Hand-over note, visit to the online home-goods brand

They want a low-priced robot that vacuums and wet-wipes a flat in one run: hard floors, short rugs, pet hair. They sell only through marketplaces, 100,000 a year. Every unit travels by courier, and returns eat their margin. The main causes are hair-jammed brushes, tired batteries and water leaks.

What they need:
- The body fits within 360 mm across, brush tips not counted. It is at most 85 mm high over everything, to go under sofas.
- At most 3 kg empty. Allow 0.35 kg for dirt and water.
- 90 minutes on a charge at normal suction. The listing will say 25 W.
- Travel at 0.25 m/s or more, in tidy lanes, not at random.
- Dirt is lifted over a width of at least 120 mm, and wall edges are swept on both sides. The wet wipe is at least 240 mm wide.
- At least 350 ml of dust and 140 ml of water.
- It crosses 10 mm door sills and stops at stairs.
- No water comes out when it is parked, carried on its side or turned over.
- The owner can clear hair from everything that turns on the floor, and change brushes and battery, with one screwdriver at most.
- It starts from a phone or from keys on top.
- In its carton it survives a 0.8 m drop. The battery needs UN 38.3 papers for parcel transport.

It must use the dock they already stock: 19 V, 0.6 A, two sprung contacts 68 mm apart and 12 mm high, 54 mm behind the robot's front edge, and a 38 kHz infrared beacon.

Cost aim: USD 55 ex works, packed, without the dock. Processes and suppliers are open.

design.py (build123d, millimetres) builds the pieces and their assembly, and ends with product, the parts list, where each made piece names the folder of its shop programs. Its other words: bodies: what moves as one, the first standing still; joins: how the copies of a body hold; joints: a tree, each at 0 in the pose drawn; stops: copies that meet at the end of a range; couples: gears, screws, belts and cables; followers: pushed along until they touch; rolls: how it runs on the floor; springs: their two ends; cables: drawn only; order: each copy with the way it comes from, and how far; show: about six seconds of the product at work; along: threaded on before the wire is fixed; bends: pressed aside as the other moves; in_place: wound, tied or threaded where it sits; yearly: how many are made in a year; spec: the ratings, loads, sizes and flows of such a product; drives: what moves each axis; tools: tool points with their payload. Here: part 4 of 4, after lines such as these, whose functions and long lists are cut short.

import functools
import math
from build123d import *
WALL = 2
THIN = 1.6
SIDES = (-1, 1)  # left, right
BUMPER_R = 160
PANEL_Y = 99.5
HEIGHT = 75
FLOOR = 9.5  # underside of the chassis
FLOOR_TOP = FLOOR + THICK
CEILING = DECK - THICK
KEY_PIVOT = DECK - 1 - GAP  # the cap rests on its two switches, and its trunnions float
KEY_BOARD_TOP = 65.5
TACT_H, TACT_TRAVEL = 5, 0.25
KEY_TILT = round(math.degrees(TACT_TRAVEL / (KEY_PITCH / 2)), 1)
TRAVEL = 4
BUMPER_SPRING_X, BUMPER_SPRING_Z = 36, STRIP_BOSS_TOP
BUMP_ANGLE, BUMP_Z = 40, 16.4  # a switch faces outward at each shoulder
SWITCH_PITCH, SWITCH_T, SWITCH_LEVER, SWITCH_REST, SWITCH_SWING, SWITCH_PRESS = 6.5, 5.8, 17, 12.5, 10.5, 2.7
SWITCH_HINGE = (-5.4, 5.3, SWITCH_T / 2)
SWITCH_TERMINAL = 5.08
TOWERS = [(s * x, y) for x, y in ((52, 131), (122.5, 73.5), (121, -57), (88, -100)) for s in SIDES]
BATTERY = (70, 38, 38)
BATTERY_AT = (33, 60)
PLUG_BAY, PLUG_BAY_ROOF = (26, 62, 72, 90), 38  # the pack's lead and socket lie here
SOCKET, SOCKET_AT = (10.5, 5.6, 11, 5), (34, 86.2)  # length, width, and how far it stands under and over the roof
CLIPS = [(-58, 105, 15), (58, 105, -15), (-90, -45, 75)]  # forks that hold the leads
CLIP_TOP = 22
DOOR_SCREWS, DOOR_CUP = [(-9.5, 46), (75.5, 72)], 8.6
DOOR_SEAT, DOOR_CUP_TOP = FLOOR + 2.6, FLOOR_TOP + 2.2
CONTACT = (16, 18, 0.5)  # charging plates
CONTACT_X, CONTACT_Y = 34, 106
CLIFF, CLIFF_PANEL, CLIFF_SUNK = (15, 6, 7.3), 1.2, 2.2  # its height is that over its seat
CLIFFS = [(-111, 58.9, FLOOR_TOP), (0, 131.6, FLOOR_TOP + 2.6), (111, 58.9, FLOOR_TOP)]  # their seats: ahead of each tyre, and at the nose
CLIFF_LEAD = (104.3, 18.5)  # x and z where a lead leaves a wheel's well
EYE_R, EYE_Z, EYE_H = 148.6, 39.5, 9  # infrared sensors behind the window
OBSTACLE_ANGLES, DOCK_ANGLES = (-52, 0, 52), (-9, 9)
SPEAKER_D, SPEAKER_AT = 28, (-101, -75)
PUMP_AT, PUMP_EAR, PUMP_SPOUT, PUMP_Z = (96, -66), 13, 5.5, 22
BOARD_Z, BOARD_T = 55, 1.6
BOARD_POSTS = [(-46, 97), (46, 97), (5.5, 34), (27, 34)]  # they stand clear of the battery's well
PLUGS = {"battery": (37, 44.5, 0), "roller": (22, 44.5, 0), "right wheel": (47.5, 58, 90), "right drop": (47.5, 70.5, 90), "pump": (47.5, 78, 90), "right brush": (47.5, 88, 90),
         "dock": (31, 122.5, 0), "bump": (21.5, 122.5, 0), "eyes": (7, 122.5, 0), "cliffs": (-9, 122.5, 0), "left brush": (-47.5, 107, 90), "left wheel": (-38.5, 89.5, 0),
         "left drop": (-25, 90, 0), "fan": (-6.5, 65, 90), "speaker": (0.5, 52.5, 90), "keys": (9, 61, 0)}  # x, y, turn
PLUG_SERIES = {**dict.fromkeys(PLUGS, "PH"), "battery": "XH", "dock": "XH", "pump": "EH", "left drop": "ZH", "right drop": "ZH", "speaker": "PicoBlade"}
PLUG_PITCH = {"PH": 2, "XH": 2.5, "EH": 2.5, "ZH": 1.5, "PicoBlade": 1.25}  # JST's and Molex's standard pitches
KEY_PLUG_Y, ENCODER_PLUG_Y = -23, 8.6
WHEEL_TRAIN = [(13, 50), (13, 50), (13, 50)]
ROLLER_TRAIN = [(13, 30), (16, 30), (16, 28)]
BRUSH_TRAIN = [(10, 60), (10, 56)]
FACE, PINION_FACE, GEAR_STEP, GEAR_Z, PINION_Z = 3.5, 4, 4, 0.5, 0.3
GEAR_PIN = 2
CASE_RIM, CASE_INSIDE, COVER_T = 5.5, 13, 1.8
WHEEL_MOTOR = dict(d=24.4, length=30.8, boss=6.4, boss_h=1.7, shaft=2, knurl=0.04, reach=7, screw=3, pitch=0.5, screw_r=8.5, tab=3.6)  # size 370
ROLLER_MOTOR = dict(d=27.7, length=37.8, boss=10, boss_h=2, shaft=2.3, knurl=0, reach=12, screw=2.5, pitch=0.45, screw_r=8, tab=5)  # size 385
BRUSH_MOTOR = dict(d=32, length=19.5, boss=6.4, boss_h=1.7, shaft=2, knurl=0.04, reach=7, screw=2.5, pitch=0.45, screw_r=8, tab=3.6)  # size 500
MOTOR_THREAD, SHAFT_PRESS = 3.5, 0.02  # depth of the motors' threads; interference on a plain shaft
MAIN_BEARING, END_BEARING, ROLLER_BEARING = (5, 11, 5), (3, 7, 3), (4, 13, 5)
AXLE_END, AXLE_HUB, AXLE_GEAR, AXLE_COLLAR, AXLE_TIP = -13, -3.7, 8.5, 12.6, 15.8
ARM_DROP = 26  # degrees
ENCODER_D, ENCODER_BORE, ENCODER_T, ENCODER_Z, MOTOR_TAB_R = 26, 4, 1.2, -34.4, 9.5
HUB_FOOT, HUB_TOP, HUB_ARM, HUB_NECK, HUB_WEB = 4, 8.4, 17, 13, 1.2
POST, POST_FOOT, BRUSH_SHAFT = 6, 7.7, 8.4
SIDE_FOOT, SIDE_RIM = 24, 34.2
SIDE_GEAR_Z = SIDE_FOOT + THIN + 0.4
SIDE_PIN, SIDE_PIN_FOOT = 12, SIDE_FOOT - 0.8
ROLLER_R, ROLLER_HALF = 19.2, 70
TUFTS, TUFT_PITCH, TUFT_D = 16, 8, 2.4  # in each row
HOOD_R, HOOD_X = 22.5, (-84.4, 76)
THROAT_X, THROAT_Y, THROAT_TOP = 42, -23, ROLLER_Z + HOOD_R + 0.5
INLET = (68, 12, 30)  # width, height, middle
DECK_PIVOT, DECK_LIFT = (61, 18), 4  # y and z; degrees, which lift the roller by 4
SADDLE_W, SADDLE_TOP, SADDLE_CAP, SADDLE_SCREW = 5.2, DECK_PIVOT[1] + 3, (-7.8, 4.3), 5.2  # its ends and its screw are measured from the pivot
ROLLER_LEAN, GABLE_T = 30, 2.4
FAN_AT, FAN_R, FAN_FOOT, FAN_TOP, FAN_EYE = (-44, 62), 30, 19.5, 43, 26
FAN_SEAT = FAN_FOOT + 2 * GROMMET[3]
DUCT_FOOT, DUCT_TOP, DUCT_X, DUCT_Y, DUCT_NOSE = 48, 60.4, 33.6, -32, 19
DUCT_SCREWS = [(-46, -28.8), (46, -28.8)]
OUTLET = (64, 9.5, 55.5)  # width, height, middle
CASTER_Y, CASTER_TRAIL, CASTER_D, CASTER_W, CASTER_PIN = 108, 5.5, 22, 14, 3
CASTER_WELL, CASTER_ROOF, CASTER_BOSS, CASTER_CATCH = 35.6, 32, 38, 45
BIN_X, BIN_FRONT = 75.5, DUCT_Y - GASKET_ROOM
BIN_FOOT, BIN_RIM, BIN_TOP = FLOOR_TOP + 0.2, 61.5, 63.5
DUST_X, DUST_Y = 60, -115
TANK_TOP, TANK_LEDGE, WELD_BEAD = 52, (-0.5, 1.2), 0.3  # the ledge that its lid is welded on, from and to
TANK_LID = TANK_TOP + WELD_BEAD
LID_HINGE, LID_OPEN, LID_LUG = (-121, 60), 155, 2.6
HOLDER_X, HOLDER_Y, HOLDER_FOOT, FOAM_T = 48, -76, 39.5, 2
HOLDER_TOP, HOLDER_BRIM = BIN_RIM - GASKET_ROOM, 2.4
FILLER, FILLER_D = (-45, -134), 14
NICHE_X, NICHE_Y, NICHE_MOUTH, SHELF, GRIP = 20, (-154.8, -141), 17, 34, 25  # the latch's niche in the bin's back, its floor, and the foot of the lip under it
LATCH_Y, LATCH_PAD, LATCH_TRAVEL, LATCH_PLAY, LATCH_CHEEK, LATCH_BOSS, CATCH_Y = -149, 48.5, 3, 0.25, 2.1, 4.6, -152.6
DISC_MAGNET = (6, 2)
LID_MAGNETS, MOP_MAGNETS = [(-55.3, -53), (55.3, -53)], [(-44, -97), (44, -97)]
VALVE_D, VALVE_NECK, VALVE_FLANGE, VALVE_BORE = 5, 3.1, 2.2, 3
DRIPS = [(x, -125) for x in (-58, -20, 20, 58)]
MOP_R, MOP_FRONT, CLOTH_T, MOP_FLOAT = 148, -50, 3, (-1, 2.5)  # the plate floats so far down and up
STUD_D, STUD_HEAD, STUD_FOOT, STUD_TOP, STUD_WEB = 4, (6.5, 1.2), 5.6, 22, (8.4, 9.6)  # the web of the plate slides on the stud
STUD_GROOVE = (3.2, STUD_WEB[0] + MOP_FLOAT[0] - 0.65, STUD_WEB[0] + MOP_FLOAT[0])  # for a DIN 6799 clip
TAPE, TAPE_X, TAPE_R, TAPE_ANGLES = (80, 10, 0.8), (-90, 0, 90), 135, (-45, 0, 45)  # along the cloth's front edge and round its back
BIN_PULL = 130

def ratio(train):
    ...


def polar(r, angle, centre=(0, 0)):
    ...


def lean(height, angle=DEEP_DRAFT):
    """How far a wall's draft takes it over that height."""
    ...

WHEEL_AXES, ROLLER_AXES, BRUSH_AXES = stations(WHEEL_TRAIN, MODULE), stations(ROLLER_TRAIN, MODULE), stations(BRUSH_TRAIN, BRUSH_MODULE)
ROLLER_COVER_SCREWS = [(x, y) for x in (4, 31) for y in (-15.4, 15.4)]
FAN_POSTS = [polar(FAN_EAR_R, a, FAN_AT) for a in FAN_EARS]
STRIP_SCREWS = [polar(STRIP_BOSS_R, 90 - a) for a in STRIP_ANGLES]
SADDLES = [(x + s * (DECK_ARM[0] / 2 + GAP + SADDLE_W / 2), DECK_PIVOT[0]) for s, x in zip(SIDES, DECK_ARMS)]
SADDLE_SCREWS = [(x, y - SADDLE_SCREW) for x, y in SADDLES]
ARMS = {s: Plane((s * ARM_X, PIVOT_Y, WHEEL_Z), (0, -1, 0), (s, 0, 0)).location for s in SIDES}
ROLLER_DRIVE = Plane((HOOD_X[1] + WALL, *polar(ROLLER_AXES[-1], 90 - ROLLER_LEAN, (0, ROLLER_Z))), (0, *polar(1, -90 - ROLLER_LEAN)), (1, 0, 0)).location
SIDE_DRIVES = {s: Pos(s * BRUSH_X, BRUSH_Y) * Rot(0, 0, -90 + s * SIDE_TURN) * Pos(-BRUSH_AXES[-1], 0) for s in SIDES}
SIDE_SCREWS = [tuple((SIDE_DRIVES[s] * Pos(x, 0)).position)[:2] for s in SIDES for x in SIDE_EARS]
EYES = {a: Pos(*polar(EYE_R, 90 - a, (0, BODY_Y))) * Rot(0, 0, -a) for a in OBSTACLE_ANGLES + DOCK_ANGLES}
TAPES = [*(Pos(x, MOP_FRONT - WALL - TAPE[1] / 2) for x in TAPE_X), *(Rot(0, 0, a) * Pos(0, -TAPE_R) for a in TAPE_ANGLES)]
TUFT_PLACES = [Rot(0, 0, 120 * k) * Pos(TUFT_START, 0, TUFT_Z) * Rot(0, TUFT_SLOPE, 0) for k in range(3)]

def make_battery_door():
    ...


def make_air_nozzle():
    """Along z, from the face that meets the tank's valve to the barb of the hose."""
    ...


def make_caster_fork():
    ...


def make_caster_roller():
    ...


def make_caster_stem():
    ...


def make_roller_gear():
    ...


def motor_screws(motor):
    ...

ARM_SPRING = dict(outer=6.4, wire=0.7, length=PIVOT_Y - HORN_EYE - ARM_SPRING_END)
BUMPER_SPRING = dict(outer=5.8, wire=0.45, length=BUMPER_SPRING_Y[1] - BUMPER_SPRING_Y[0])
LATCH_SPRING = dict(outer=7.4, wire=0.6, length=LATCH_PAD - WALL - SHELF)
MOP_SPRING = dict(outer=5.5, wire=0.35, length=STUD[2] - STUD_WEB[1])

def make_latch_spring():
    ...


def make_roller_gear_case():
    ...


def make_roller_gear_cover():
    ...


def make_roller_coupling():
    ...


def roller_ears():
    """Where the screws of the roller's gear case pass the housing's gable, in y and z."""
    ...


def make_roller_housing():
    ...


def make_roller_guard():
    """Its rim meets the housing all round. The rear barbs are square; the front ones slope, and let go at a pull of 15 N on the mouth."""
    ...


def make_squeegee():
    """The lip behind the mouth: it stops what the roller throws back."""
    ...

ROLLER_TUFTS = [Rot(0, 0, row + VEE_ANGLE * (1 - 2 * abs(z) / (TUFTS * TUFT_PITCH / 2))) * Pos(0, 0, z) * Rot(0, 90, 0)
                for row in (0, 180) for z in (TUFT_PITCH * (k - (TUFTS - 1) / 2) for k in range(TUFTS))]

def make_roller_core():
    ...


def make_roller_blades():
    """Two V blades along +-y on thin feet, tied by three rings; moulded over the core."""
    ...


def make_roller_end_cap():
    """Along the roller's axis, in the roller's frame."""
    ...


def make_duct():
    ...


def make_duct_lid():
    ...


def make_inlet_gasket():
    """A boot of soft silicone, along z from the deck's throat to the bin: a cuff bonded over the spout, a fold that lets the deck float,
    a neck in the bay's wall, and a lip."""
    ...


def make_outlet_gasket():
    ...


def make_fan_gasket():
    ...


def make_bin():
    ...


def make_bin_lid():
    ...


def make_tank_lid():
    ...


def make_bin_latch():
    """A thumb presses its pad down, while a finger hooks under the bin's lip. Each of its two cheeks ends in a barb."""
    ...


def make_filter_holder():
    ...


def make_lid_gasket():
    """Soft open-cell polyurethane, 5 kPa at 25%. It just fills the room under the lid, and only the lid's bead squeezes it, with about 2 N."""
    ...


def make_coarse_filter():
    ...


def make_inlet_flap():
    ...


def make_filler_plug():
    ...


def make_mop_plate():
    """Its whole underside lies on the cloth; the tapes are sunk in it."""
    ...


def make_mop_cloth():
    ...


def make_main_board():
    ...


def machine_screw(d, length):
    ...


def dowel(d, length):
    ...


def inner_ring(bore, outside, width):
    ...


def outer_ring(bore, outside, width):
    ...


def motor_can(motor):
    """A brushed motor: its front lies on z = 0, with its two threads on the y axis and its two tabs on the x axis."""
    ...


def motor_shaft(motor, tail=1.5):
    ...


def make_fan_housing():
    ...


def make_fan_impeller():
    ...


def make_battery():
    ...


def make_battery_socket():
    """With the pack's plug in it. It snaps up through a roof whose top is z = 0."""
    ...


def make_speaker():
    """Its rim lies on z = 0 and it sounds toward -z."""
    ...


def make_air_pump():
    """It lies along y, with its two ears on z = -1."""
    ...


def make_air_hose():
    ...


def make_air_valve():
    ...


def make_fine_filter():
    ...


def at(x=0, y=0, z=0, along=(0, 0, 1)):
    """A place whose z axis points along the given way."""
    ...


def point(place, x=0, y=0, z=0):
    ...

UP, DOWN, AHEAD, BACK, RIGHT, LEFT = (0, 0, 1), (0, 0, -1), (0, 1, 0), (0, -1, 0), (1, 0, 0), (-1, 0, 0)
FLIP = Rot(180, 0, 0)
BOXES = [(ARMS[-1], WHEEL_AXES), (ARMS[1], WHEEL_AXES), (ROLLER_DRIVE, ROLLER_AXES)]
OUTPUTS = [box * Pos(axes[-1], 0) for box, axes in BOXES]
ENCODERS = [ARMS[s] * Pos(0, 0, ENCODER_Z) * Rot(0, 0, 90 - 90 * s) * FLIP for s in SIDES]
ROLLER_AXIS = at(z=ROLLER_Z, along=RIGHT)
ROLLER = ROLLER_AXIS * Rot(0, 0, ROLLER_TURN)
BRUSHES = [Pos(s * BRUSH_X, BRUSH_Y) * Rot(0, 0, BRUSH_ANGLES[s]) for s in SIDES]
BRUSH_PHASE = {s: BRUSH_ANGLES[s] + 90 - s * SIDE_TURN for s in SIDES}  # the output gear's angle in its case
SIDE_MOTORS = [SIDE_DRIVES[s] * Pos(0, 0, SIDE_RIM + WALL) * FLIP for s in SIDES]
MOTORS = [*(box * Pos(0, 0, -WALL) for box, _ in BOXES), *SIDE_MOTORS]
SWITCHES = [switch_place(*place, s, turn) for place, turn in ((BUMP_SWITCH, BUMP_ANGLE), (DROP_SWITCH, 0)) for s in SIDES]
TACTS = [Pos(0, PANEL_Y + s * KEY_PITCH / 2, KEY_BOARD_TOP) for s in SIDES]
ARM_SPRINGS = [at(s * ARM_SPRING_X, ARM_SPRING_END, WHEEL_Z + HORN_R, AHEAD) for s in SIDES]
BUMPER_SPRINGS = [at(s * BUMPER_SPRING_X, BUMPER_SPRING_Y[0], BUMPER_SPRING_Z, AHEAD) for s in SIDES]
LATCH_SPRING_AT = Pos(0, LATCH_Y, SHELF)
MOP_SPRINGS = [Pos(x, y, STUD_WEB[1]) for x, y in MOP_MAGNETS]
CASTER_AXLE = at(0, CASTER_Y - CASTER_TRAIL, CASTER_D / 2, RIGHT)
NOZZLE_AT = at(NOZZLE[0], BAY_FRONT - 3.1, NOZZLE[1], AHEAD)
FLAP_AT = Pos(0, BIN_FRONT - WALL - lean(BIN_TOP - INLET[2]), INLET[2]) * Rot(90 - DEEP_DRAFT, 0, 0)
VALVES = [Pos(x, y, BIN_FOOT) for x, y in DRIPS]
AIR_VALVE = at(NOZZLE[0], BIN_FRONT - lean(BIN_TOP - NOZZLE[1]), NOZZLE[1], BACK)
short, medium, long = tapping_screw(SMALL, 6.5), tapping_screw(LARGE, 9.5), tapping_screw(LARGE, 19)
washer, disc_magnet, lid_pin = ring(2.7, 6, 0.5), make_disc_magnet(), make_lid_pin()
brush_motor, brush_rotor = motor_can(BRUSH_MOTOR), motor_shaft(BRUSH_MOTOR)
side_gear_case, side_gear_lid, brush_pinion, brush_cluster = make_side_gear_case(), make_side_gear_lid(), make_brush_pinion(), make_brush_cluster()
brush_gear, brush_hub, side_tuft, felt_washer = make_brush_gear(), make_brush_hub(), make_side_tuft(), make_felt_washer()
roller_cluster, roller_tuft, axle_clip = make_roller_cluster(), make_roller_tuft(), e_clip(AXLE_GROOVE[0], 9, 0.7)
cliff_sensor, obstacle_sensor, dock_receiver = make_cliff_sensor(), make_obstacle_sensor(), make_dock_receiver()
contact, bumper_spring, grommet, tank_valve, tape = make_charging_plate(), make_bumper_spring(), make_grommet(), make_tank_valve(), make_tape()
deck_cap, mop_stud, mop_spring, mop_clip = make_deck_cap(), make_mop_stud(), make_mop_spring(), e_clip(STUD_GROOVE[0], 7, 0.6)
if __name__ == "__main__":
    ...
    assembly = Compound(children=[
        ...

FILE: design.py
        *[MOTORS[2] * Pos(x, y, WALL) * machine_screw(ROLLER_MOTOR["screw"], 5) for x, y in motor_screws(ROLLER_MOTOR)],  # Roller motor screw
        *[place * Pos(x, y, WALL) * machine_screw(BRUSH_MOTOR["screw"], 5) for place in SIDE_MOTORS for x, y in motor_screws(BRUSH_MOTOR)],  # Brush motor screw

        Location() * make_roller_housing(),  # Roller housing-1
        *[Pos(x, y, SADDLE_TOP) * deck_cap for x, y in SADDLES],  # Deck cap
        *[Pos(x, y, SADDLE_TOP + WALL) * short for x, y in SADDLE_SCREWS],  # Deck cap screw
        ROLLER_DRIVE * make_roller_gear_case(),  # Roller gear case-1
        ROLLER_DRIVE * make_roller_gear_cover(),  # Roller gear cover-1
        *[at(HOOD_X[1] - GABLE_T + lean(z - FLOOR_TOP), y, z, LEFT) * medium for y, z in roller_ears()],  # Gable screw
        *[ROLLER_DRIVE * Pos(x, y, CASE_RIM + COVER_T) * short for x, y in ROLLER_COVER_SCREWS],  # Roller cover screw
        MOTORS[2] * motor_can(ROLLER_MOTOR),  # Roller motor-1
        MOTORS[2] * motor_shaft(ROLLER_MOTOR),  # Roller motor shaft-1
        *[ROLLER_DRIVE * Pos(ROLLER_AXES[n + 1], 0, GEAR_Z + n * GEAR_STEP) * roller_cluster for n in (0, 1)],  # Roller cluster
        OUTPUTS[2] * Pos(0, 0, AXLE_GEAR) * make_roller_gear(),  # Roller gear-1
        OUTPUTS[2] * make_roller_coupling(),  # Roller coupling-1
        ROLLER * make_roller_core(),  # Roller core-1
        ROLLER * make_roller_blades(),  # Roller blades-1
        *[ROLLER * place * roller_tuft for place in ROLLER_TUFTS],  # Roller tuft
        ROLLER_AXIS * Pos(0, 0, -ROLLER_HALF) * inner_ring(*ROLLER_BEARING),  # Roller bearing inner ring-1
        ROLLER * Pos(0, 0, -ROLLER_HALF) * outer_ring(*ROLLER_BEARING),  # Roller bearing outer ring-1
        ROLLER_AXIS * make_roller_end_cap(),  # Roller end cap-1
        Location() * make_roller_guard(),  # Roller guard-1
        Location() * make_squeegee(),  # Squeegee-1

        *[SIDE_DRIVES[s] * side_gear_case for s in SIDES],  # Side gear case
        *[SIDE_DRIVES[s] * side_gear_lid for s in SIDES],  # Side gear lid
        *[Pos(x, y, SIDE_RIM + WALL) * long for x, y in SIDE_SCREWS],  # Side drive screw
        *[place * brush_motor for place in SIDE_MOTORS],  # Brush motor
        *[place * brush_rotor for place in SIDE_MOTORS],  # Brush motor shaft
        *[SIDE_DRIVES[s] * Rot(0, 0, BRUSH_PHASE[s] * ratio(BRUSH_TRAIN)) * Pos(0, 0, SIDE_RIM - PINION_Z - PINION_FACE) * brush_pinion for s in SIDES],  # Brush pinion
        *[SIDE_DRIVES[s] * Pos(BRUSH_AXES[1], 0, SIDE_GEAR_Z + 2 * GEAR_STEP) * Rot(0, 0, -BRUSH_PHASE[s] * ratio(BRUSH_TRAIN[1:])) * FLIP * brush_cluster for s in SIDES],  # Brush cluster
        *[SIDE_DRIVES[s] * Pos(BRUSH_AXES[1], 0, SIDE_PIN_FOOT) * dowel(GEAR_PIN, SIDE_PIN) for s in SIDES],  # Side gear pin
        *[place * Pos(0, 0, SIDE_GEAR_Z) * brush_gear for place in BRUSHES],  # Brush gear
        *[place * Pos(0, 0, HUB_NECK) * felt_washer for place in BRUSHES],  # Felt washer
        *[place * brush_hub for place in BRUSHES],  # Brush hub
        *[place * tuft * side_tuft for place in BRUSHES for tuft in TUFT_PLACES],  # Side tuft
        *[place * Pos(0, 0, POST_FOOT - HUB_WEB) * FLIP * medium for place in BRUSHES],  # Brush screw

        Pos(0, CASTER_Y) * make_caster_fork(),  # Caster fork-1
        Pos(0, CASTER_Y) * make_caster_stem(),  # Caster stem-1
        CASTER_AXLE * Pos(0, 0, -10) * dowel(CASTER_PIN, 20),  # Caster pin-1
        CASTER_AXLE * make_caster_roller(),  # Caster roller-1

        Pos(*FAN_AT) * make_fan_housing(),  # Fan-1
        Pos(*FAN_AT) * make_fan_impeller(),  # Fan impeller-1
        *[Pos(x, y, FAN_FOOT) * grommet for x, y in FAN_POSTS],  # Fan mount
        *[Pos(x, y, FAN_SEAT) * washer for x, y in FAN_POSTS],  # Fan washer
        *[Pos(x, y, FAN_SEAT + 0.5) * short for x, y in FAN_POSTS],  # Fan screw
        Pos(*FAN_AT, FAN_TOP) * make_fan_gasket(),  # Fan gasket-1
        Location() * make_duct(),  # Duct-1
        Location() * make_duct_lid(),  # Duct lid-1
        *[Pos(x, y, DUCT_FOOT + WALL) * short for x, y in DUCT_SCREWS],  # Duct screw

        at(0, THROAT_Y, INLET[2], BACK) * make_inlet_gasket(),  # Inlet gasket-1
        at(0, DUCT_Y, OUTLET[2], BACK) * make_outlet_gasket(),  # Outlet gasket-1

        Pos(*BATTERY_AT, FLOOR_TOP) * make_battery(),  # Battery-1
        Pos(*SOCKET_AT, PLUG_BAY_ROOF) * make_battery_socket(),  # Battery socket-1
        Location() * make_battery_door(),  # Battery door-1
        *[at(x, y, DOOR_SEAT, DOWN) * medium for x, y in DOOR_SCREWS],  # Door screw
        *[Pos(s * CONTACT_X, CONTACT_Y, FLOOR) * contact for s in SIDES],  # Charging plate
        Pos(0, 0, BOARD_Z) * make_main_board(),  # Main board-1
        *[Pos(x, y, BOARD_Z + BOARD_T) * short for x, y in BOARD_POSTS],  # Main board screw
        *[Pos(*seat) * cliff_sensor for seat in CLIFFS],  # Cliff sensor
        *[EYES[a] * Pos(0, 0, EYE_Z) * obstacle_sensor for a in OBSTACLE_ANGLES],  # Obstacle sensor
        *[EYES[a] * Pos(0, 0, EYE_Z) * dock_receiver for a in DOCK_ANGLES],  # Dock receiver
        *[place * Pos(0, 0, EYE_Z + COVER_T) * short for place in EYES.values()],  # Sensor screw
        Pos(*SPEAKER_AT, FLOOR_TOP + 1) * make_speaker(),  # Speaker-1
        Pos(*PUMP_AT, PUMP_Z) * make_air_pump(),  # Air pump-1
        *[Pos(PUMP_AT[0] + s * PUMP_EAR, PUMP_AT[1], PUMP_Z + 0.6) * short for s in SIDES],  # Pump screw
        NOZZLE_AT * make_air_nozzle(),  # Air nozzle-1
        Location() * make_air_hose(),  # Air hose-1

        Location() * make_bin(),  # Bin-1
        Location() * make_tank_lid(),  # Tank lid-1
        Pos(*FILLER, TANK_LID + 2 * WALL) * make_filler_plug(),  # Filler plug-1
        *[place * tank_valve for place in VALVES],  # Tank valve
        AIR_VALVE * make_air_valve(),  # Air valve-1
        Location() * make_bin_latch(),  # Bin latch-1
        LATCH_SPRING_AT * make_latch_spring(),  # Latch spring-1
        at(0, LATCH_Y, SHELF - WALL, DOWN) * washer,  # Latch washer-1
        at(0, LATCH_Y, SHELF - WALL - 0.5, DOWN) * short,  # Latch screw-1
        FLAP_AT * make_inlet_flap(),  # Inlet flap-1
        Location() * make_filter_holder(),  # Filter holder-1
        Pos(0, 0, HOLDER_TOP) * make_lid_gasket(),  # Lid gasket-1
        *[Pos(x, y, z) * disc_magnet for z in (HOLDER_TOP - DISC_MAGNET[1], HOLDER_TOP + 0.2) for x, y in LID_MAGNETS],  # Lid magnet
        Pos(0, 0, HOLDER_FOOT + THIN) * make_coarse_filter(),  # Coarse filter-1
        Pos(0, 0, HOLDER_FOOT + THIN + FOAM_T) * make_fine_filter(),  # Fine filter-1
        Location() * make_bin_lid(),  # Bin lid-1
        *[at(s * (BIN_X - 6.2), *LID_HINGE, (s, 0, 0)) * lid_pin for s in SIDES],  # Lid pin
        Location() * make_mop_plate(),  # Mop plate-1
        *[Pos(x, y, STUD_TOP) * disc_magnet for x, y in MOP_MAGNETS],  # Mop magnet
        *[Pos(x, y) * mop_stud for x, y in MOP_MAGNETS],  # Mop stud
        *[place * mop_spring for place in MOP_SPRINGS],  # Mop spring
        *[Pos(x, y, STUD_GROOVE[2] - 0.6) * mop_clip for x, y in MOP_MAGNETS],  # Mop clip
        *[place * Pos(0, 0, CLOTH_T + TAPE[2]) * tape for place in TAPES],  # Hook tape
        *[place * Pos(0, 0, CLOTH_T) * tape for place in TAPES],  # Loop tape
        Location() * make_mop_cloth(),  # Mop cloth-1
    ])


# The product

def made(material, finish, *names, **more):
    return {name: {"folder": name.lower().replace(" ", "_"), "material": material, "finish": finish, **more} for name in names}


def bought(what, *names, **more):
    return {name: {"bought": what, **more} for name in names}


def bought_motor(what, name, motor, grams):
    threads = [{"male": False, "d": motor["screw"], "pitch": motor["pitch"], "from": [x, y, 0], "to": [x, y, -MOTOR_THREAD]} for x, y in motor_screws(motor)]
    return {**bought(what, name, finish="zinc steel", material="steel", grams=grams, threads=threads),
            **bought(what, name + " shaft", finish="steel", material="steel", grams=1)}


def copies(name, count, group=1):
    """The copies of one group, where each group has so many."""
    return [f"{name}-{count * (group - 1) + n + 1}" for n in range(count)]


def each(number, *names):
    return [f"{name}-{number}" for name in names]


def put(what, way, travel=30):
    return {"put": [what] if isinstance(what, str) else what, "from": [round(v, 4) for v in way], "travel": travel}


def group(name, first, *steps):
    return {"group": name, "steps": [{"put": [first] if isinstance(first, str) else first}, *steps]}


def hinge(name, on, place, axis, **more):
    return {"name": name, "type": "hinge", "on": on, "moves": name, "at": list(place), "axis": list(axis), **more}


def slide(name, on, place, axis, travel, **more):
    return {"name": name, "type": "slide", "on": on, "moves": name, "at": list(place), "axis": list(axis), "range": [0, travel], **more}


HANDS = [(1, -1, "left"), (2, 1, "right")]
CASES = ["Left gear case-1", "Right gear case-1", "Roller gear case-1"]
COVERS = ["Wheel gear cover-1", "Wheel gear cover-2", "Roller gear cover-1"]
HOUSINGS = ["Left wheel housing-1", "Right wheel housing-1"]
SWITCH_NAMES = [f"{hand} {kind} switch" for kind in ("bump", "drop") for _, _, hand in HANDS]
KEY_NAMES = ["dock key", "power key"]
TURNING = ("Axle", "Axle clip", "Axle screw", "Main bearing inner ring", "End bearing inner ring")
BLACK, GLOSS, GREY, WHITE, SMOKE = "#1e1e1e plastic", "#0a0a0a gloss plastic", "#77787a plastic", "white plastic", "#4a4d52 plastic"

# Each gear train: what carries it, its axis, its teeth from the motor on, (body, copy) of each gear from the output back to the motor, and the gears' places from the motor on
TRAINS = [
    *((f"{hand} arm", RIGHT, WHEEL_TRAIN, [(f"{hand} wheel", f"Wheel gear-{n}"), (f"{hand} second gear", f"Wheel cluster-{2 * n}"), (f"{hand} first gear", f"Wheel cluster-{2 * n - 1}"),
                                            (f"{hand} wheel rotor", f"Wheel pinion-{n}")], [point(ARMS[s], x) for x in WHEEL_AXES]) for n, s, hand in HANDS),
    ("deck", RIGHT, ROLLER_TRAIN, [("roller", "Roller gear-1"), ("roller second gear", "Roller cluster-2"), ("roller first gear", "Roller cluster-1"), ("roller rotor", "Roller pinion-1")],
     [point(ROLLER_DRIVE, x) for x in ROLLER_AXES]),
    *(("chassis", (0, 0, s), BRUSH_TRAIN, [(f"{hand} brush", f"Brush gear-{n}"), (f"{hand} brush gear", f"Brush cluster-{n}"), (f"{hand} brush rotor", f"Brush pinion-{n}")],
       [point(SIDE_DRIVES[s], x, 0, SIDE_GEAR_Z) for x in BRUSH_AXES]) for n, s, hand in HANDS)]


def plug_pin(plug, pin):
    """Where a pin stands on the main board; pin counts from the plug's middle."""
    x, y, turn = PLUGS[plug]
    return polar(pin * PLUG_PITCH[PLUG_SERIES[plug]], turn, (x, y))


def lead(d, plug, start, way, *through, pin=0, on="chassis"):
    """A lead that leaves its part along the way, passes the points, and bows down into its plug on the main board."""
    socket = Vector(*plug_pin(plug, pin), BOARD_Z + BOARD_T)
    inward = (socket - Vector(*through[-1][:2], socket.Z)).normalized()
    points = [Vector(p) for p in (start, *through, socket - inward * (3 * d + 0.5) + (0, 0, CEILING - socket.Z - 3), socket)]
    ways = [Vector(way), *((c - b).normalized() + (b - a).normalized() for a, b, c in zip(points, points[1:], points[2:-1])), inward, Vector(DOWN)]
    return {"d": d, "finish": "black rubber",
            "through": [[on if n == 0 else "chassis", [round(v, 2) for v in p], [round(v, 3) for v in w.normalized()]] for n, (p, w) in enumerate(zip(points, ways))]}


def pair(d, plug, starts, way, *through, pins=(-0.5, 0.5), on="chassis"):
    """Two leads from their terminals to their pins, side by side along the same way."""
    apart = Vector(*polar(0.5 * d, PLUGS[plug][2]), 0.5 * d)
    return [lead(d, plug, start, way, *(tuple(Vector(p) + s * apart) for p in through), pin=pin, on=on) for s, start, pin in zip(SIDES, starts, pins)]


def pack_lead(s):
    """A core of the pack's own lead, 80 long. It lies folded in the bay, so that the pack comes right out before it is unplugged."""
    x, y = SOCKET_AT
    fold = [(x + dx, y - 0.7 + s, z) for dx, z in ((16, 33.8), (10, 28.9), (17, 24), (25.5, 19.1), (19, 14.2), (6, 14.2))]
    way = [((x + 24 + s, BATTERY_AT[1] + BATTERY[1] / 2, 33.8), AHEAD), *zip(fold, (LEFT, DOWN, RIGHT, DOWN, LEFT, LEFT)), ((x - 2.5 * s, y, PLUG_BAY_ROOF - SOCKET[2]), UP)]
    return {"d": 1.6, "finish": "black rubber", "through": [["chassis", list(place), list(heading)] for place, heading in way]}


def terminals(switch):
    """The common and the closing contact of a microswitch."""
    return [point(switch, x, -5, SWITCH_T / 2) for x in (-SWITCH_TERMINAL, 0)]


def round_the_front(plug, pin=0):
    """Where a lead from below rises past the board's front edge."""
    return [(plug_pin(plug, pin)[0], 131.5, z) for z in (54, 62)]


def gearbox_steps(n, kind, k, cover_screws):
    """Motor, gears and cover go into gear case n, which is the k-th of its kind."""
    box = Plane(BOXES[n - 1][0])
    out, back = box.z_dir, -box.z_dir
    first, second = copies(f"{kind} cluster", 2, k)
    return [put(each(k, f"{kind} motor", f"{kind} motor shaft"), back, 45), put(copies(f"{kind} motor screw", 2, k), out), put(f"{kind} pinion-{k}", out),
            put(each(n, "Main bearing inner ring", "Main bearing outer ring"), out), put(copies("Gear pin", 2, n), out),
            put(f"@axle {n}", out, 35), put(first, out), put(second, out), put(f"{kind} gear-{k}", out),
            put(each(n, "End bearing inner ring", "End bearing outer ring"), out), put(COVERS[n - 1], out), put(cover_screws, out)]


product = {
    "name": "Robot vacuum and mop",
    "yearly": 100000,
    "pieces": {
        **made("ABS", "#353535 matt plastic", "Top plate"),
        **made("ABS", GLOSS, "Upper shell", "Bumper", "Key surround"),
        **made("PC", "#242424 plastic", "Key cap"),
        **made("PC", GLOSS, "Infrared window"),
        **made("ABS", BLACK, "Chassis", "Bumper strip", "Battery door", "Left wheel housing", "Right wheel housing", "Left gear case", "Right gear case", "Wheel gear cover",
               "Roller housing", "Deck cap", "Roller gear case", "Roller gear cover", "Side gear lid", "Duct", "Duct lid", "Air nozzle"),
        **made("ABS", GREY, "Wheel hub", "Roller guard", "Mop plate", "Filter holder"),
        **made("ABS", SMOKE, "Bin", "Bin lid", "Tank lid"),
        **made("acetal (POM)", WHITE, "Wheel cluster", "Roller cluster", "Brush cluster", "Roller coupling"),
        **made("acetal (POM)", BLACK, "Side gear case", "Caster fork", "Roller end cap", "Bin latch"),
        **made("PA6", WHITE, "Wheel gear", "Roller gear", "Brush gear", "Caster roller"),
        **made("PP", BLACK, "Roller core", "Brush hub"),
        **made("TPE", GREY, "Roller blades"),
        **made("TPE", "black rubber", "Tyre"),
        **made("rubber", "black rubber", "Inlet flap", "Squeegee", "Outlet gasket"),
        **made("silicone", GREY, "Filler plug", "Inlet gasket"),
        **made("foam", "dark grey foam", "Fan gasket", "Lid gasket", "Coarse filter"),
        **made("felt", "grey felt", "Felt washer"),
        **made("fabric", "light grey fabric", "Mop cloth"),
        **made("brass C360", "brass", "Wheel pinion", "Roller pinion", "Brush pinion"),
        **made("stainless steel 303", "stainless steel", "Axle"),
        **made("cold-heading steel C10C", "zinc steel", "Caster stem"),
        **made("stainless steel 430", "stainless steel", "Mop stud"),
        **made("brass C260", "nickel", "Charging plate", set=True),
        **made("spring steel", "steel", "Arm spring", "Bumper spring"),
        **made("stainless steel 304", "stainless steel", "Latch spring", "Mop spring"),
        **made("FR4", "green", "Main board", "Key board", "Encoder board"),
        **bought("TAPPING 2.9x9.5", "Shell screw", "Wheel housing screw", "Gable screw", "Door screw", "Brush screw"),
        **bought("TAPPING 2.9x19", "Side drive screw"),
        **bought("TAPPING 2x10", "Switch screw"),
        **bought("TAPPING 2.2x6.5", "Key board screw", "Strip screw", "Wheel cover screw", "Roller cover screw", "Fan screw", "Duct screw", "Main board screw",
                 "Sensor screw", "Pump screw", "Latch screw", "Deck cap screw"),
        # The machine screws come with a locking patch on their threads, which their names here leave out
        **bought("ISO7045 M3x5", "Wheel motor screw"),
        **bought("ISO7045 M2.5x5", "Roller motor screw", "Brush motor screw"),
        **bought("ISO7045 M2.5x6", "Axle screw"),
        **bought("ISO7089 M2.5", "Fan washer", "Latch washer"),
        **bought("ISO2338 2x14", "Gear pin"),
        **bought("ISO2338 2x12", "Side gear pin"),
        **bought("ISO2338 3x20", "Caster pin"),
        **bought("ISO2338 4x8", "Pivot pin"),
        **bought("solid knurled pin 2 x 6, stainless", "Lid pin", finish="stainless steel", material="stainless steel", grams=0.15),
        **bought("MAGNET 6x2", "Lid magnet", "Mop magnet"),
        **bought("DIN6799 4", "Axle clip"),
        **bought("DIN6799 3.2", "Mop clip"),
        **bought("BEARING 685", "Main bearing inner ring", "Main bearing outer ring"),
        **bought("BEARING 683", "End bearing inner ring", "End bearing outer ring"),
        **bought("BEARING 624", "Roller bearing inner ring", "Roller bearing outer ring"),
        **bought_motor("brushed DC motor 370, 12 V, 4 W, 4900 rpm, two shaft ends, the front one knurled", "Wheel motor", WHEEL_MOTOR, 52),
        **bought_motor("brushed DC motor 385, 12 V, 9 W, 9500 rpm", "Roller motor", ROLLER_MOTOR, 75),
        **bought_motor("brushed DC motor 500, 12 V, 1.5 W, 5000 rpm, knurled shaft", "Brush motor", BRUSH_MOTOR, 45),
        **bought("plastic-bonded ferrite encoder magnet 12 x 2 x 3, 8 poles", "Encoder magnet", finish="dark grey plastic", material="ferrite", grams=1.5),
        **bought("brushless fan motor with blower wheel and driver, 14.4 V 15 W, 15000 rpm", "Fan", finish=BLACK, material="PBT", grams=50),
        **bought("brushless fan motor with blower wheel and driver, 14.4 V 15 W, 15000 rpm", "Fan impeller", finish=WHITE, material="PBT", grams=18),
        **bought("anti-vibration grommet 9 x 4.5, bore 4, NBR", "Fan mount", finish="black rubber", material="rubber", grams=0.2),
        **bought("lithium-ion battery pack 4S1P 18650, 14.4 V 3200 mAh, with protection and thermistor", "Battery", finish="blue plastic", material="PVC", grams=210),
        **bought("wire-to-wire connector, 3 ways at 2.5, 5 A, with panel lock", "Battery socket", finish=BLACK, material="PA6", grams=1),
        **bought("subminiature microswitch with long lever, 13 x 6, 3 A", "Microswitch", finish=BLACK, material="PBT", grams=0.7),
        **bought("subminiature microswitch with long lever, 13 x 6, 3 A", "Microswitch lever", finish="stainless steel", material="stainless steel", grams=0.1),
        **bought("tactile switch 6 x 6 x 5, surface mount, 1.6 N", "Key switch", "Key switch button", finish=BLACK, material="PA6", grams=0.15),
        **bought("infrared cliff sensor module 3.3 V, snap-in", "Cliff sensor", finish=BLACK, material="PC", grams=2),
        **bought("infrared obstacle sensor module 3.3 V", "Obstacle sensor", finish=BLACK, material="PC", grams=1.5),
        **bought("infrared receiver module 38 kHz 3.3 V", "Dock receiver", finish=BLACK, material="PC", grams=1),
        **bought("speaker 28 mm, 8 ohm 1 W", "Speaker", finish=BLACK, material="ABS", grams=6),
        **bought("diaphragm air pump 5 V 0.5 W", "Air pump", finish=WHITE, material="ABS", grams=16),
        **bought("silicone duckbill check valve for a 5 mm hole, opens at 30 mbar", "Tank valve", "Air valve", finish=GREY, material="silicone", grams=0.1),
        **bought("silicone hose 3 x 5", "Air hose", finish="clear", material="silicone", grams=1),
        **bought("pleated HEPA filter cassette 92 x 36 x 9.5, with a handle and a foam band round its frame", "Fine filter", finish="white paper", material="paper", grams=9),
        **bought("nylon bristle bundle, 66 long", "Side tuft", finish="#6f6f6f plastic", material="nylon bristle", grams=0.4),
        **bought("nylon bristle bundle, 13 long", "Roller tuft", finish="#3c3c3c plastic", material="nylon bristle", grams=0.05),
        **bought("hook and loop tape 10 wide", "Hook tape", "Loop tape", finish="grey fabric", material="fabric", grams=0.3),
    },
    "bodies": {
        "chassis": ["Chassis-1"],
        **{body: [gear] for *_, gears, _ in TRAINS for body, gear in gears},
        **{f"{hand} arm": [CASES[n - 1], *each(n, "Wheel gear cover", "Wheel motor", "Encoder board", "Pivot pin", "Main bearing outer ring", "End bearing outer ring"),
                           *copies("Gear pin", 2, n), *copies("Wheel motor screw", 2, n), *copies("Wheel cover screw", 3, n)] for n, _, hand in HANDS},
        **{f"{hand} wheel": each(n, "Wheel hub", "Tyre", "Wheel gear", *TURNING) for n, _, hand in HANDS},
        **{f"{hand} wheel rotor": each(n, "Wheel motor shaft", "Wheel pinion", "Encoder magnet") for n, _, hand in HANDS},
        "deck": [*each(1, "Roller housing", "Roller gear case", "Roller gear cover", "Roller motor", "Roller end cap", "Roller bearing inner ring", "Roller guard", "Squeegee"),
                 *each(3, "Main bearing outer ring", "End bearing outer ring"), *copies("Gear pin", 2, 3), *copies("Gable screw", 2), *copies("Roller motor screw", 2), *copies("Roller cover screw", 4)],
        "roller": [*each(1, "Roller core", "Roller blades", "Roller gear", "Roller coupling", "Roller bearing outer ring"), *each(3, *TURNING), *copies("Roller tuft", 2 * TUFTS)],
        "roller rotor": ["Roller motor shaft-1", "Roller pinion-1"],
        **{f"{hand} brush": [*each(n, "Brush gear", "Brush hub", "Brush screw"), *copies("Side tuft", 3, n)] for n, _, hand in HANDS},
        **{f"{hand} brush rotor": each(n, "Brush motor shaft", "Brush pinion") for n, _, hand in HANDS},
        "fan": ["Fan impeller-1"],
        "caster": each(1, "Caster fork", "Caster pin"),
        "caster roller": ["Caster roller-1"],
        "bumper": [*each(1, "Bumper", "Infrared window", "Bumper strip"), *copies("Strip screw", len(STRIP_SCREWS))],
        **{name: [f"Microswitch lever-{n}"] for n, name in enumerate(SWITCH_NAMES, 1)},
        "key rocker": ["Key cap-1"],
        **{name: [f"Key switch button-{n}"] for n, name in enumerate(KEY_NAMES, 1)},
        "bin": [*each(1, "Bin", "Tank lid", "Filler plug", "Air valve", "Inlet flap", "Filter holder", "Lid gasket", "Coarse filter", "Fine filter", "Latch spring"),
                *copies("Tank valve", len(VALVES)), *(copy for name in ("Lid magnet", "Mop magnet", "Mop stud", "Mop clip", "Mop spring") for copy in copies(name, 2))],
        "mop": ["Mop plate-1", "Mop cloth-1", *copies("Hook tape", len(TAPES)), *copies("Loop tape", len(TAPES))],
        "latch": each(1, "Bin latch", "Latch washer", "Latch screw"),
        "bin lid": ["Bin lid-1", *copies("Lid pin", 2), *copies("Lid magnet", 2, 2)],
    },
    "joins": [
        *([*each(1, a, b), "glue"] for a, b in (("Top plate", "Upper shell"), ("Key surround", "Upper shell"), ("Infrared window", "Bumper"), ("Speaker", "Chassis"), ("Air nozzle", "Chassis"),
                                                ("Outlet gasket", "Duct"), ("Fan gasket", "Fan"), ("Lid gasket", "Filter holder"),
                                                ("Squeegee", "Roller guard"))),
        ["Filter holder-1", "Bin-1", "glue"],  # on its ribs, and by a bead that seals its front seam
        ["Inlet flap-1", "Bin-1", "glue"],  # along its top edge only: the air bends the rest open
        *([magnet, seat, "glue"] for kind, seats in (("Lid", ("Filter holder-1", "Bin lid-1")), ("Mop", ("Bin-1",)))
          for n, seat in enumerate(seats, 1) for magnet in copies(f"{kind} magnet", 2, n)),
        *([*each(n, "Mop magnet", "Mop stud"), "magnet"] for n in (1, 2)),
        *([tape, "Mop plate-1", "glue"] for tape in copies("Hook tape", len(TAPES))),
        *([tape, "Mop cloth-1", "sew"] for tape in copies("Loop tape", len(TAPES))),  # the two tapes stand as one unit, but peel apart to wash the cloth
        ["Duct lid-1", "Duct-1", "weld"], ["Tank lid-1", "Bin-1", "weld"],
        ["Roller blades-1", "Roller core-1", "overmould"], *([*each(n, "Tyre", "Wheel hub"), "overmould"] for n in (1, 2)),
        *([f"Brush hub-{n}", tuft, "overmould"] for n in (1, 2) for tuft in copies("Side tuft", 3, n)),
        *([*each(1, a, b), "press"] for a, b in (("Roller bearing outer ring", "Roller core"), ("Roller bearing inner ring", "Roller end cap"), ("Roller pinion", "Roller motor shaft"),
                                                 ("Caster pin", "Caster fork"), ("Filler plug", "Tank lid"), ("Air valve", "Bin"))),
        ["Fine filter-1", "Filter holder-1", "press"],  # by its foam band, which is drawn squeezed
        ["Air hose-1", "Air pump-1", "press"], ["Air hose-1", "Air nozzle-1", "press"],  # its bore of 3 is drawn as the spouts stretch it
        *([*each(n, a, b), "press"] for n in (1, 2) for a, b in (("Wheel pinion", "Wheel motor shaft"), ("Encoder magnet", "Wheel motor shaft"), ("Brush pinion", "Brush motor shaft"),
                                                                 ("Pivot pin", "Wheel gear cover"), ("Side gear pin", "Side gear case"))),
        *([copy, case, "press"] for n, case in enumerate(CASES, 1) for copy in (f"Main bearing outer ring-{n}", *copies("Gear pin", 2, n))),
        *([pin, "Bin lid-1", "press"] for pin in copies("Lid pin", 2)),
        *([valve, "Bin-1", "press"] for valve in copies("Tank valve", len(VALVES))),
        *([tuft, "Roller core-1", "press"] for tuft in copies("Roller tuft", 2 * TUFTS)),  # each is driven in with a wire staple
        *([copy, "Chassis-1", "snap"] for copy in ("Battery socket-1", *copies("Cliff sensor", len(CLIFFS)))),
        ["Roller guard-1", "Roller housing-1", "snap"],  # it is pulled off by its mouth to clean the roller
        ["Caster stem-1", "Chassis-1", "snap"],  # the caster is pulled out from below to clean it
        *([*each(n, "Mop clip", "Mop stud"), "snap"] for n in (1, 2)), *([*each(n, "Axle clip", "Axle"), "snap"] for n in (1, 2, 3)),
        *(join for n in (1, 2) for join in ([*each(n, "Encoder board", "Wheel motor"), "solder"], [f"Key switch-{n}", "Key board-1", "solder"])),
        *([plate, "Chassis-1", "stake"] for plate in copies("Charging plate", 2)),  # its two tabs are folded over the floor
    ],
    "joints": [
        *(hinge(f"{hand} arm", "chassis", point(ARMS[s]), RIGHT, range=[0, ARM_DROP], lifted=True) for _, s, hand in HANDS),
        hinge("deck", "chassis", (0, *DECK_PIVOT), LEFT, range=[0, DECK_LIFT]),  # its weight presses the roller on the floor, and a rug lifts it
        *(hinge(body, on, place, axis) for on, axis, _, gears, places in TRAINS for (body, _), place in zip(gears, places[::-1])),
        hinge("fan", "chassis", (*FAN_AT, FAN_FOOT), UP),
        hinge("caster", "chassis", (0, CASTER_Y, CASTER_ROOF), UP),
        hinge("caster roller", "caster", point(CASTER_AXLE), RIGHT),
        # The bumper also floats 2.3 to each side, which presses the switch of that shoulder alone by 2.5
        slide("bumper", "chassis", (0, BUMPER_R, BUMPER_SPRING_Z), BACK, TRAVEL),
        *(hinge(name, "chassis", point(place, *SWITCH_HINGE), tuple(-Plane(place).z_dir), range=[0, SWITCH_SWING]) for name, place in zip(SWITCH_NAMES, SWITCHES)),
        hinge("key rocker", "chassis", (0, PANEL_Y, KEY_PIVOT), RIGHT, range=[-KEY_TILT, KEY_TILT], holds_by="hand"),  # the springs of its two switches level it
        *(slide(name, "chassis", point(place, z=TACT_H), DOWN, TACT_TRAVEL) for name, place in zip(KEY_NAMES, TACTS)),
        slide("bin", "chassis", (0, BIN_FRONT, BIN_FOOT), BACK, BIN_PULL, comes_out=True, after={"latch": LATCH_TRAVEL}, holds_by=["Bin latch-1", "Upper shell-1"]),
        slide("latch", "bin", (0, LATCH_Y, LATCH_PAD), DOWN, LATCH_TRAVEL),
        slide("mop", "bin", (0, MOP_MAGNETS[0][1], BIN_FOOT), UP, 0, range=list(MOP_FLOAT), lifted=True),
        # Two pairs of magnets keep the lid shut on its gasket with 10 N; only open is it held by hand
        hinge("bin lid", "bin", (0, *LID_HINGE), RIGHT, range=[0, LID_OPEN], after={"latch": LATCH_TRAVEL, "bin": BIN_PULL}, holds_by="hand"),
    ],
    "stops": [
        *({"joint": f"{hand} arm", "at": end, "between": [CASES[n - 1], HOUSINGS[n - 1]]} for n, _, hand in HANDS for end in (0, ARM_DROP)),
        *({"joint": "bumper", "at": end, "between": ["Bumper strip-1", "Chassis-1"]} for end in (0, TRAVEL)),
        {"joint": "latch", "at": 0, "between": ["Latch washer-1", "Bin-1"]},
        {"joint": "latch", "at": LATCH_TRAVEL, "between": ["Bin latch-1", "Bin-1"]},
        *({"joint": "deck", "at": end, "between": ["Roller housing-1", stop]} for end, stop in ((0, "Chassis-1"), (DECK_LIFT, "Duct-1"))),
        *({"joint": "mop", "at": end, "between": ["Mop plate-1", stop]} for end, stop in zip(MOP_FLOAT, ("Mop clip-1", "Bin-1"))),
        *({"joint": "bin lid", "at": end, "between": ["Bin lid-1", "Bin-1"]} for end in (0, LID_OPEN)),
    ],
    "couples": [{"follows": follower, "drive": driver, "ratio": -wheel / pinion, "between": [small, large]}
                for _, _, train, gears, _ in TRAINS for (driver, large), (follower, small), (pinion, wheel) in zip(gears, gears[1:], train[::-1])],
    "followers": [
        *({"joint": name, "between": [f"Microswitch lever-{n}", cam], "toward": -1} for n, (name, cam) in enumerate(zip(SWITCH_NAMES, ["Bumper-1", "Bumper-1", *CASES]), 1)),
        *({"joint": name, "between": [f"Key switch button-{n}", "Key cap-1"], "toward": -1} for n, name in enumerate(KEY_NAMES, 1)),
    ],
    "springs": [
        *({"copy": f"Arm spring-{n}", "from": ["chassis", point(ARM_SPRINGS[n - 1])], "to": [f"{hand} arm", point(ARM_SPRINGS[n - 1], z=ARM_SPRING["length"])]} for n, _, hand in HANDS),
        *({"copy": f"Bumper spring-{n}", "from": ["chassis", point(place)], "to": ["bumper", point(place, z=BUMPER_SPRING["length"])]} for n, place in enumerate(BUMPER_SPRINGS, 1)),
        {"copy": "Latch spring-1", "from": ["bin", point(LATCH_SPRING_AT)], "to": ["latch", point(LATCH_SPRING_AT, z=LATCH_SPRING["length"])]},
        *({"copy": f"Mop spring-{n}", "from": ["mop", point(place)], "to": ["bin", point(place, z=MOP_SPRING["length"])]} for n, place in enumerate(MOP_SPRINGS, 1)),
    ],
    "bends": [["Inlet gasket-1", "Roller housing-1"]],  # its cuff is bonded all round the spout, with primer and silicone adhesive, and moves with the deck
    "rolls": {"along": list(AHEAD), "wheels": [["left wheel", "Tyre-1"], ["right wheel", "Tyre-2"], ["caster roller", "Caster roller-1"]]},
    "drives": [
        *({"joint": f"{hand} wheel", "by": each(n, "Wheel motor", "Wheel motor shaft"), "rated": 0.15, "peak": 0.4, "speed": 510} for n, _, hand in HANDS),
        *({"joint": f"{hand} brush", "by": each(n, "Brush motor", "Brush motor shaft"), "rated": 0.03, "peak": 0.08, "speed": 890} for n, _, hand in HANDS),
        {"joint": "roller", "by": each(1, "Roller motor", "Roller motor shaft"), "rated": 0.04, "peak": 0.12, "speed": 7000},
        {"joint": "fan", "by": each(1, "Fan", "Fan impeller"), "rated": 0.006, "peak": 0.012, "speed": 90000},
    ],
    "tools": [{"on": "Bin-1", "at": [0, (DUST_Y + BIN_FRONT) / 2, TANK_TOP / 2], "payload_kg": 0.35}],
    # Rails: battery 14.4 V (12 to 16.8), behind a slow 5 A fuse and a power switch that the power key turns on and the controller holds; 5 V 2 A from a step-down converter,
    # fed by battery or dock; 3.3 V 0.8 A from a regulator; dock 19 V 0.6 A, from which a MAX1873T charges the pack at 0.5 A to 16.8 V, whether the controller runs or not.
    # Battery rail: wheel motors on two DRV8870 bridges limited to 0.53 A (plugs "left wheel" and "right wheel", with 3.3 V and both channels of their encoders); roller motor,
    # 2 A at most, and brush motors on AO3400A switches, each with a shunt by which a jam stops it ("roller", "left brush", "right brush");
    # fan, 1.1 A, with its own driver, speed input and tacho ("fan"). The left brush motor's leads are crossed in its plug, so the brushes turn against each other.
    # 5 V: air pump on an AO3400A ("pump"), speaker on a PAM8302A ("speaker"). 3.3 V, to inputs of the controller: cliff sensors ("cliffs"), obstacle sensors and dock
    # receivers ("eyes"), bump switches ("bump"), drop switches ("left drop", "right drop"), keys and light ("keys").
    # No brakes and no stop button: the power key, a dropped wheel or a cliff takes the drives' inputs low, and so does the watchdog's reset.
    # A sensor's lead has three cores, and each of the two leads to a wheel, the fan or the keys has two to four; the pack's thermistor has a third core, and its poles two pins each
    "cables": [
        *(pack_lead(s) for s in SIDES),
        *pair(1.6, "battery", [(SOCKET_AT[0] + 2.5 * s, SOCKET_AT[1], PLUG_BAY_ROOF + SOCKET[3]) for s in SIDES], UP, (41, 85, 50), (52, 85, 51), (58, 81, 58), (57, 68, 66), (50, 52, 67),
              pins=(-1, 1)),
        lead(1.3, "dock", (CONTACT_X, CONTACT_Y + 6.5, FLOOR_TOP + CONTACT[2]), UP, (37, 116, 32), (33, 128, 46), *round_the_front("dock", 0.5), pin=0.5),
        lead(1.3, "dock", (-CONTACT_X, CONTACT_Y + 6.5, FLOOR_TOP + CONTACT[2]), UP, (-30, 116, 32), (-12, 125, 39), (20, 129, 43), *round_the_front("dock", -0.5), pin=-0.5),
        *(cable for n, s, hand in HANDS for cable in pair(1.6, f"{hand} wheel", [point(ENCODERS[n - 1], 1.5 * k, ENCODER_PLUG_Y + 2, ENCODER_T + 1.5) for k in SIDES], UP,
                                                          (s * 80, 52, 58), (s * 68, 68.5 - 5.5 * s, 66), pins=(-2, 1), on=f"{hand} arm")),
        *(lead(1.5, "roller", point(MOTORS[2], s * MOTOR_TAB_R, 0, -ROLLER_MOTOR["length"] - 3), LEFT, (26, 24 - 3 * s, 58 - 5 * s), (22 + s, 33, 65), pin=s / 2, on="deck") for s in SIDES),
        *(lead(1.3, f"{hand} brush", point(SIDE_MOTORS[n - 1], k * MOTOR_TAB_R, 0, -BRUSH_MOTOR["length"] - 3), UP, (s * (64 + 5 * k), 104 - 6 * k, 66), pin=-s * k / 2)
          for n, s, hand in HANDS for k in SIDES),
        *pair(1.6, "fan", [(*polar(FAN_R - 2, -15 + 2 * s, FAN_AT), FAN_TOP - 0.5) for s in SIDES], (0.5, -0.2, 1), (-12.7, 53.5, 52), (-12.7, 54, 61), pins=(-1, 1)),
        *pair(1.1, "speaker", [(SPEAKER_AT[0] + 2 * s, SPEAKER_AT[1] + 9, FLOOR_TOP + 4) for s in SIDES], (0.3, 1, 0.6), (*CLIPS[2][:2], CLIP_TOP - 2), (-89, -26, 32), (-84, -2, 48), (-62, 20, 63), (-25, 40, 66)),
        *pair(1.1, "pump", [(PUMP_AT[0] + 4 * s, PUMP_AT[1] - 25, PUMP_Z) for s in SIDES], BACK, (99, -97, 28), (99, -88, 36), (95, -52, 52), (95, -20, 58), (95, 26, 62), (80, 62, 66)),
        *pair(1.3, "keys", [(s, PANEL_Y + KEY_PLUG_Y - 2, KEY_BOARD_TOP + 1.5) for s in SIDES], BACK,
              (0, 66, 67.5), (7, 52, 67.5), (22, 49, 67.5), (32, 60, 67.5), (26, 71, 67.5), (17, 68, 67.5), pins=(-1.5, 1)),  # slack, to lift the shell
        *(cable for n, s, hand in HANDS for cable in pair(1, f"{hand} drop", terminals(SWITCHES[n + 1]), BACK, (s * 103, 20, 58), (s * 97.5, 27, 61), (s * 90, 46, 64), (s * 68, 78 - 6 * s, 67))),
        *(cable for n, s, _ in HANDS for cable in pair(1, "bump", terminals(SWITCHES[n - 1]), (*polar(1, -90 - s * BUMP_ANGLE), 0), (s * 63, 99.5, 20), (s * 53, 101.5, 22), (s * 44, 108, 28),
                                                       (s * 24, 119, 39), (11 + 11 * s, 128, 45), *round_the_front("bump"), pins=(1, n - 2))),
        lead(1.3, "cliffs", (*CLIFFS[1][:2], CLIFFS[1][2] + CLIFF[2]), UP, (-4, 131.5, 40), *round_the_front("cliffs", 1), pin=1),
        *(lead(1.3, "cliffs", (s * CLIFF_LEAD[0], CLIFFS[2][1] + CLIFF[1] / 2, CLIFF_LEAD[1]), AHEAD, (s * 103.2, 66.2, 18.3),
               (s * 97, 70.5, 17), (s * 83, 77, 17.5), (s * 71, 95, 18.2), (s * 62, 103.8, 16), (s * 54, 106.2, 16), (s * 44, 112, 28), (s * 22 - 2, 126, 44), *round_the_front("cliffs", 1 + s), pin=1 + s) for s in SIDES),
        *(lead(1.3, "eyes", point(EYES[a], 0, -4.5, EYE_Z + 3), BACK, (a * 1.3 + 3, 134, 47), *round_the_front("eyes", pin), pin=pin) for a, pin in zip((0, *DOCK_ANGLES), (-2, 0, 1))),
        *(lead(1.3, "eyes", point(EYES[s * OBSTACLE_ANGLES[-1]], 0, -4.5, EYE_Z + 3), (-s, -0.8, 0), (s * 98, 80, 45), (s * 60, 87, 48), (s * 36, 91, 48), (s * 22, 110, 48), (s * 13 + 3, 128, 48),
               *round_the_front("eyes", s - 2), pin=s - 2) for s in SIDES),
    ],
    # Tyres, roller blades and brush hubs are moulded round what they are here put onto
    "order": [
        {"put": ["Chassis-1"]},
        put(copies("Charging plate", 2), DOWN), put("Battery socket-1", DOWN, 40), put(copies("Cliff sensor", 3), UP, 50), put("Speaker-1", UP, 60),
        put("Air pump-1", UP, 60), put(copies("Pump screw", 2), UP, 50),
        *(put(each(n, "Microswitch", "Microswitch lever"), UP, 45) for n in (1, 2)), put(copies("Switch screw", 4), UP, 45),
        group("caster", "Caster fork-1", put("Caster stem-1", DOWN), put("Caster roller-1", DOWN), put("Caster pin-1", RIGHT)),
        put("@caster", DOWN, 45),
        *(group(f"axle {n}", f"Axle-{n}", put(f"Axle clip-{n}", -Plane(box).x_dir, 12)) for n, (box, _) in enumerate(BOXES, 1)),

        *(step for n, s, hand in HANDS for step in (
            group(f"{hand} wheel", f"Wheel hub-{n}", put(f"Tyre-{n}", (s, 0, 0))),
            group(f"{hand} arm", CASES[n - 1], *gearbox_steps(n, "Wheel", n, copies("Wheel cover screw", 3, n)), put(f"Pivot pin-{n}", (s, 0, 0)),
                  put(f"@{hand} wheel", (-s, 0, 0), 45), put(f"Axle screw-{n}", (-s, 0, 0)), put(f"Encoder board-{n}", (-s, 0, 0)), put(f"Encoder magnet-{n}", (-s, 0, 0))),
            put(f"@{hand} arm", UP, 70), put(HOUSINGS[n - 1], UP, 45), put(copies("Wheel housing screw", 3, n), UP, 45),
            put(each(n + 2, "Microswitch", "Microswitch lever"), UP), put(copies("Switch screw", 2, n + 2), UP), put(f"Arm spring-{n}", UP))),
        group("roller drive", CASES[2], *gearbox_steps(3, "Roller", 1, copies("Roller cover screw", 4)), put("Roller coupling-1", LEFT, 45), put("Axle screw-3", LEFT, 45)),
        group("roller unit", "Roller housing-1", put("@roller drive", RIGHT, 50), put(copies("Gable screw", 2), LEFT, 175), put("Inlet gasket-1", BACK)),
        put("@roller unit", UP, 70), put(copies("Deck cap", 2), UP, 55), put(copies("Deck cap screw", 2), UP, 55), put("Air nozzle-1", UP),
        {"put": ["Air hose-1"], "in_place": "threaded"},  # bent by hand, and pushed onto both spouts
        group("fan", each(1, "Fan", "Fan impeller"), put(copies("Fan mount", 3), UP), put("Fan gasket-1", UP)),
        put("@fan", UP, 60), put(copies("Fan washer", 3), UP, 50), put(copies("Fan screw", 3), UP, 55),
        *(step for n, _, hand in HANDS for step in (
            group(f"{hand} brush motor", f"Side gear lid-{n}", put(each(n, "Brush motor", "Brush motor shaft"), UP), put(copies("Brush motor screw", 2, n), DOWN), put(f"Brush pinion-{n}", DOWN)),
            group(f"{hand} side drive", f"Side gear case-{n}", put(f"Side gear pin-{n}", UP), put(f"Brush gear-{n}", UP), put(f"Brush cluster-{n}", UP), put(f"@{hand} brush motor", UP)),
            put(f"@{hand} side drive", UP, 65), put(copies("Side drive screw", 2, n), UP, 55))),
        group("duct", "Duct-1", put("Duct lid-1", UP), put("Outlet gasket-1", BACK)),
        put("@duct", UP), put(copies("Duct screw", 2), UP),
        put(copies("Obstacle sensor", 3) + copies("Dock receiver", 2), UP), put(copies("Sensor screw", 5), UP, 35),
        put("Main board-1", UP), put(copies("Main board screw", 4), UP),
        group("bin lid", "Bin lid-1", put(copies("Lid magnet", 2, 2), DOWN)),
        group("bin", "Bin-1", put(copies("Tank valve", len(DRIPS)), DOWN), put("Air valve-1", AHEAD), {"put": ["Inlet flap-1"], "path": [[0, -5, 0], [0, 0, 50]]},
              put("Tank lid-1", UP), put("Filler plug-1", UP), put("Latch spring-1", UP, 35), put("Bin latch-1", UP, 35), put("Latch washer-1", DOWN), put("Latch screw-1", DOWN),
              put(copies("Mop magnet", 2), DOWN), put("Filter holder-1", UP), put(copies("Lid magnet", 2), UP), put("Lid gasket-1", UP), put("Coarse filter-1", UP), put("Fine filter-1", UP),
              put("@bin lid", UP), put("Lid pin-1", LEFT), put("Lid pin-2", RIGHT)),
        put("@bin", BACK, BIN_PULL + 10),
        group("key board", "Key board-1", *(put(each(n, "Key switch", "Key switch button"), UP) for n in (1, 2))),
        group("upper shell", "Upper shell-1", put("@key board", DOWN, 60), put(copies("Key board screw", 2), DOWN, 60), put("Key cap-1", UP), put("Key surround-1", UP)),
        put("@upper shell", UP, 60), put(copies("Shell screw", len(TOWERS)), DOWN, 70),
        put(copies("Bumper spring", 2), AHEAD),
        group("bumper", "Bumper-1", put("Infrared window-1", BACK, 120)),
        put("@bumper", AHEAD, 170), put("Bumper strip-1", DOWN), put(copies("Strip screw", len(STRIP_SCREWS)), DOWN), put("Top plate-1", UP),
        put("Battery-1", DOWN, 55), put("Battery door-1", DOWN), put(copies("Door screw", 2), DOWN),
        group("roller", "Roller core-1", put("Roller blades-1", AHEAD),
              *(put(f"Roller tuft-{n}", Plane(ROLLER * place).z_dir, 15) for n, place in enumerate(ROLLER_TUFTS, 1)),
              put(each(1, "Roller bearing inner ring", "Roller bearing outer ring"), LEFT), put("Roller end cap-1", LEFT)),
        {"put": ["@roller"], "path": [[-8.9, 0, 0], [0, 0, -45]]},
        group("guard", "Roller guard-1", put("Squeegee-1", DOWN)), put("@guard", DOWN),
        *(step for n, _, hand in HANDS for step in (
            group(f"{hand} brush", copies("Side tuft", 3, n), put(f"Brush hub-{n}", UP)),
            put(f"Felt washer-{n}", DOWN), put(f"@{hand} brush", DOWN), put(f"Brush screw-{n}", DOWN))),
        group("mop", "Mop plate-1", put(copies("Mop spring", 2), UP), put(copies("Mop stud", 2), UP), {"put": copies("Mop clip", 2), "path": [[-6, 0, 0], [0, 0, -15]]},
              *(put(each(n + 1, "Hook tape", "Loop tape"), DOWN) for n in range(len(TAPES))), put("Mop cloth-1", DOWN)),
        put("@mop", DOWN),
    ],
    "show": [
        {"move": {"key rocker": -KEY_TILT}, "seconds": 0.3}, {"move": {"key rocker": 0}, "light": True, "seconds": 0.3},
        {"move": {"roll": 400, "left brush": 1080, "right brush": 1080, "roller": -2160, "fan": 3600}, "seconds": 2.2, "steady": True},
        {"move": {"bumper": TRAVEL, "deck": DECK_LIFT}, "seconds": 0.3},
        {"move": {"bumper": 0, "deck": 0, "roll": 200, "caster": 180, "left brush": 1620, "right brush": 1620, "roller": -3240, "fan": 5400}, "seconds": 1.1, "steady": True},
        {"move": {"latch": LATCH_TRAVEL}, "seconds": 0.3}, {"move": {"bin": BIN_PULL}, "seconds": 0.9}, {"move": {"bin lid": LID_OPEN}, "seconds": 0.8},
    ],
    "spec": {"size": [None, None, HEIGHT], "grams": 2400,
             "volts": 14.4, "watts": 25, "run_hours": 1.5,  # at the usual suction, with 19% of the pack in reserve; at the highest it takes 37 W, and runs for an hour and a quarter
             # Each flow ends at its check valve, which is drawn shut
             "flows": [{"of": "air", "bar": 0.06, "in": [PUMP_AT[0] - PUMP_SPOUT, PUMP_AT[1] + 15, PUMP_Z], "out": point(AIR_VALVE, z=-0.4), "bore": 0.5},
                       {"of": "water", "bar": 0.03, "in": [*FILLER, TANK_TOP - 5], "out": point(VALVES[0], z=VALVE_NECK + 0.7), "bore": 0.5}]},
}
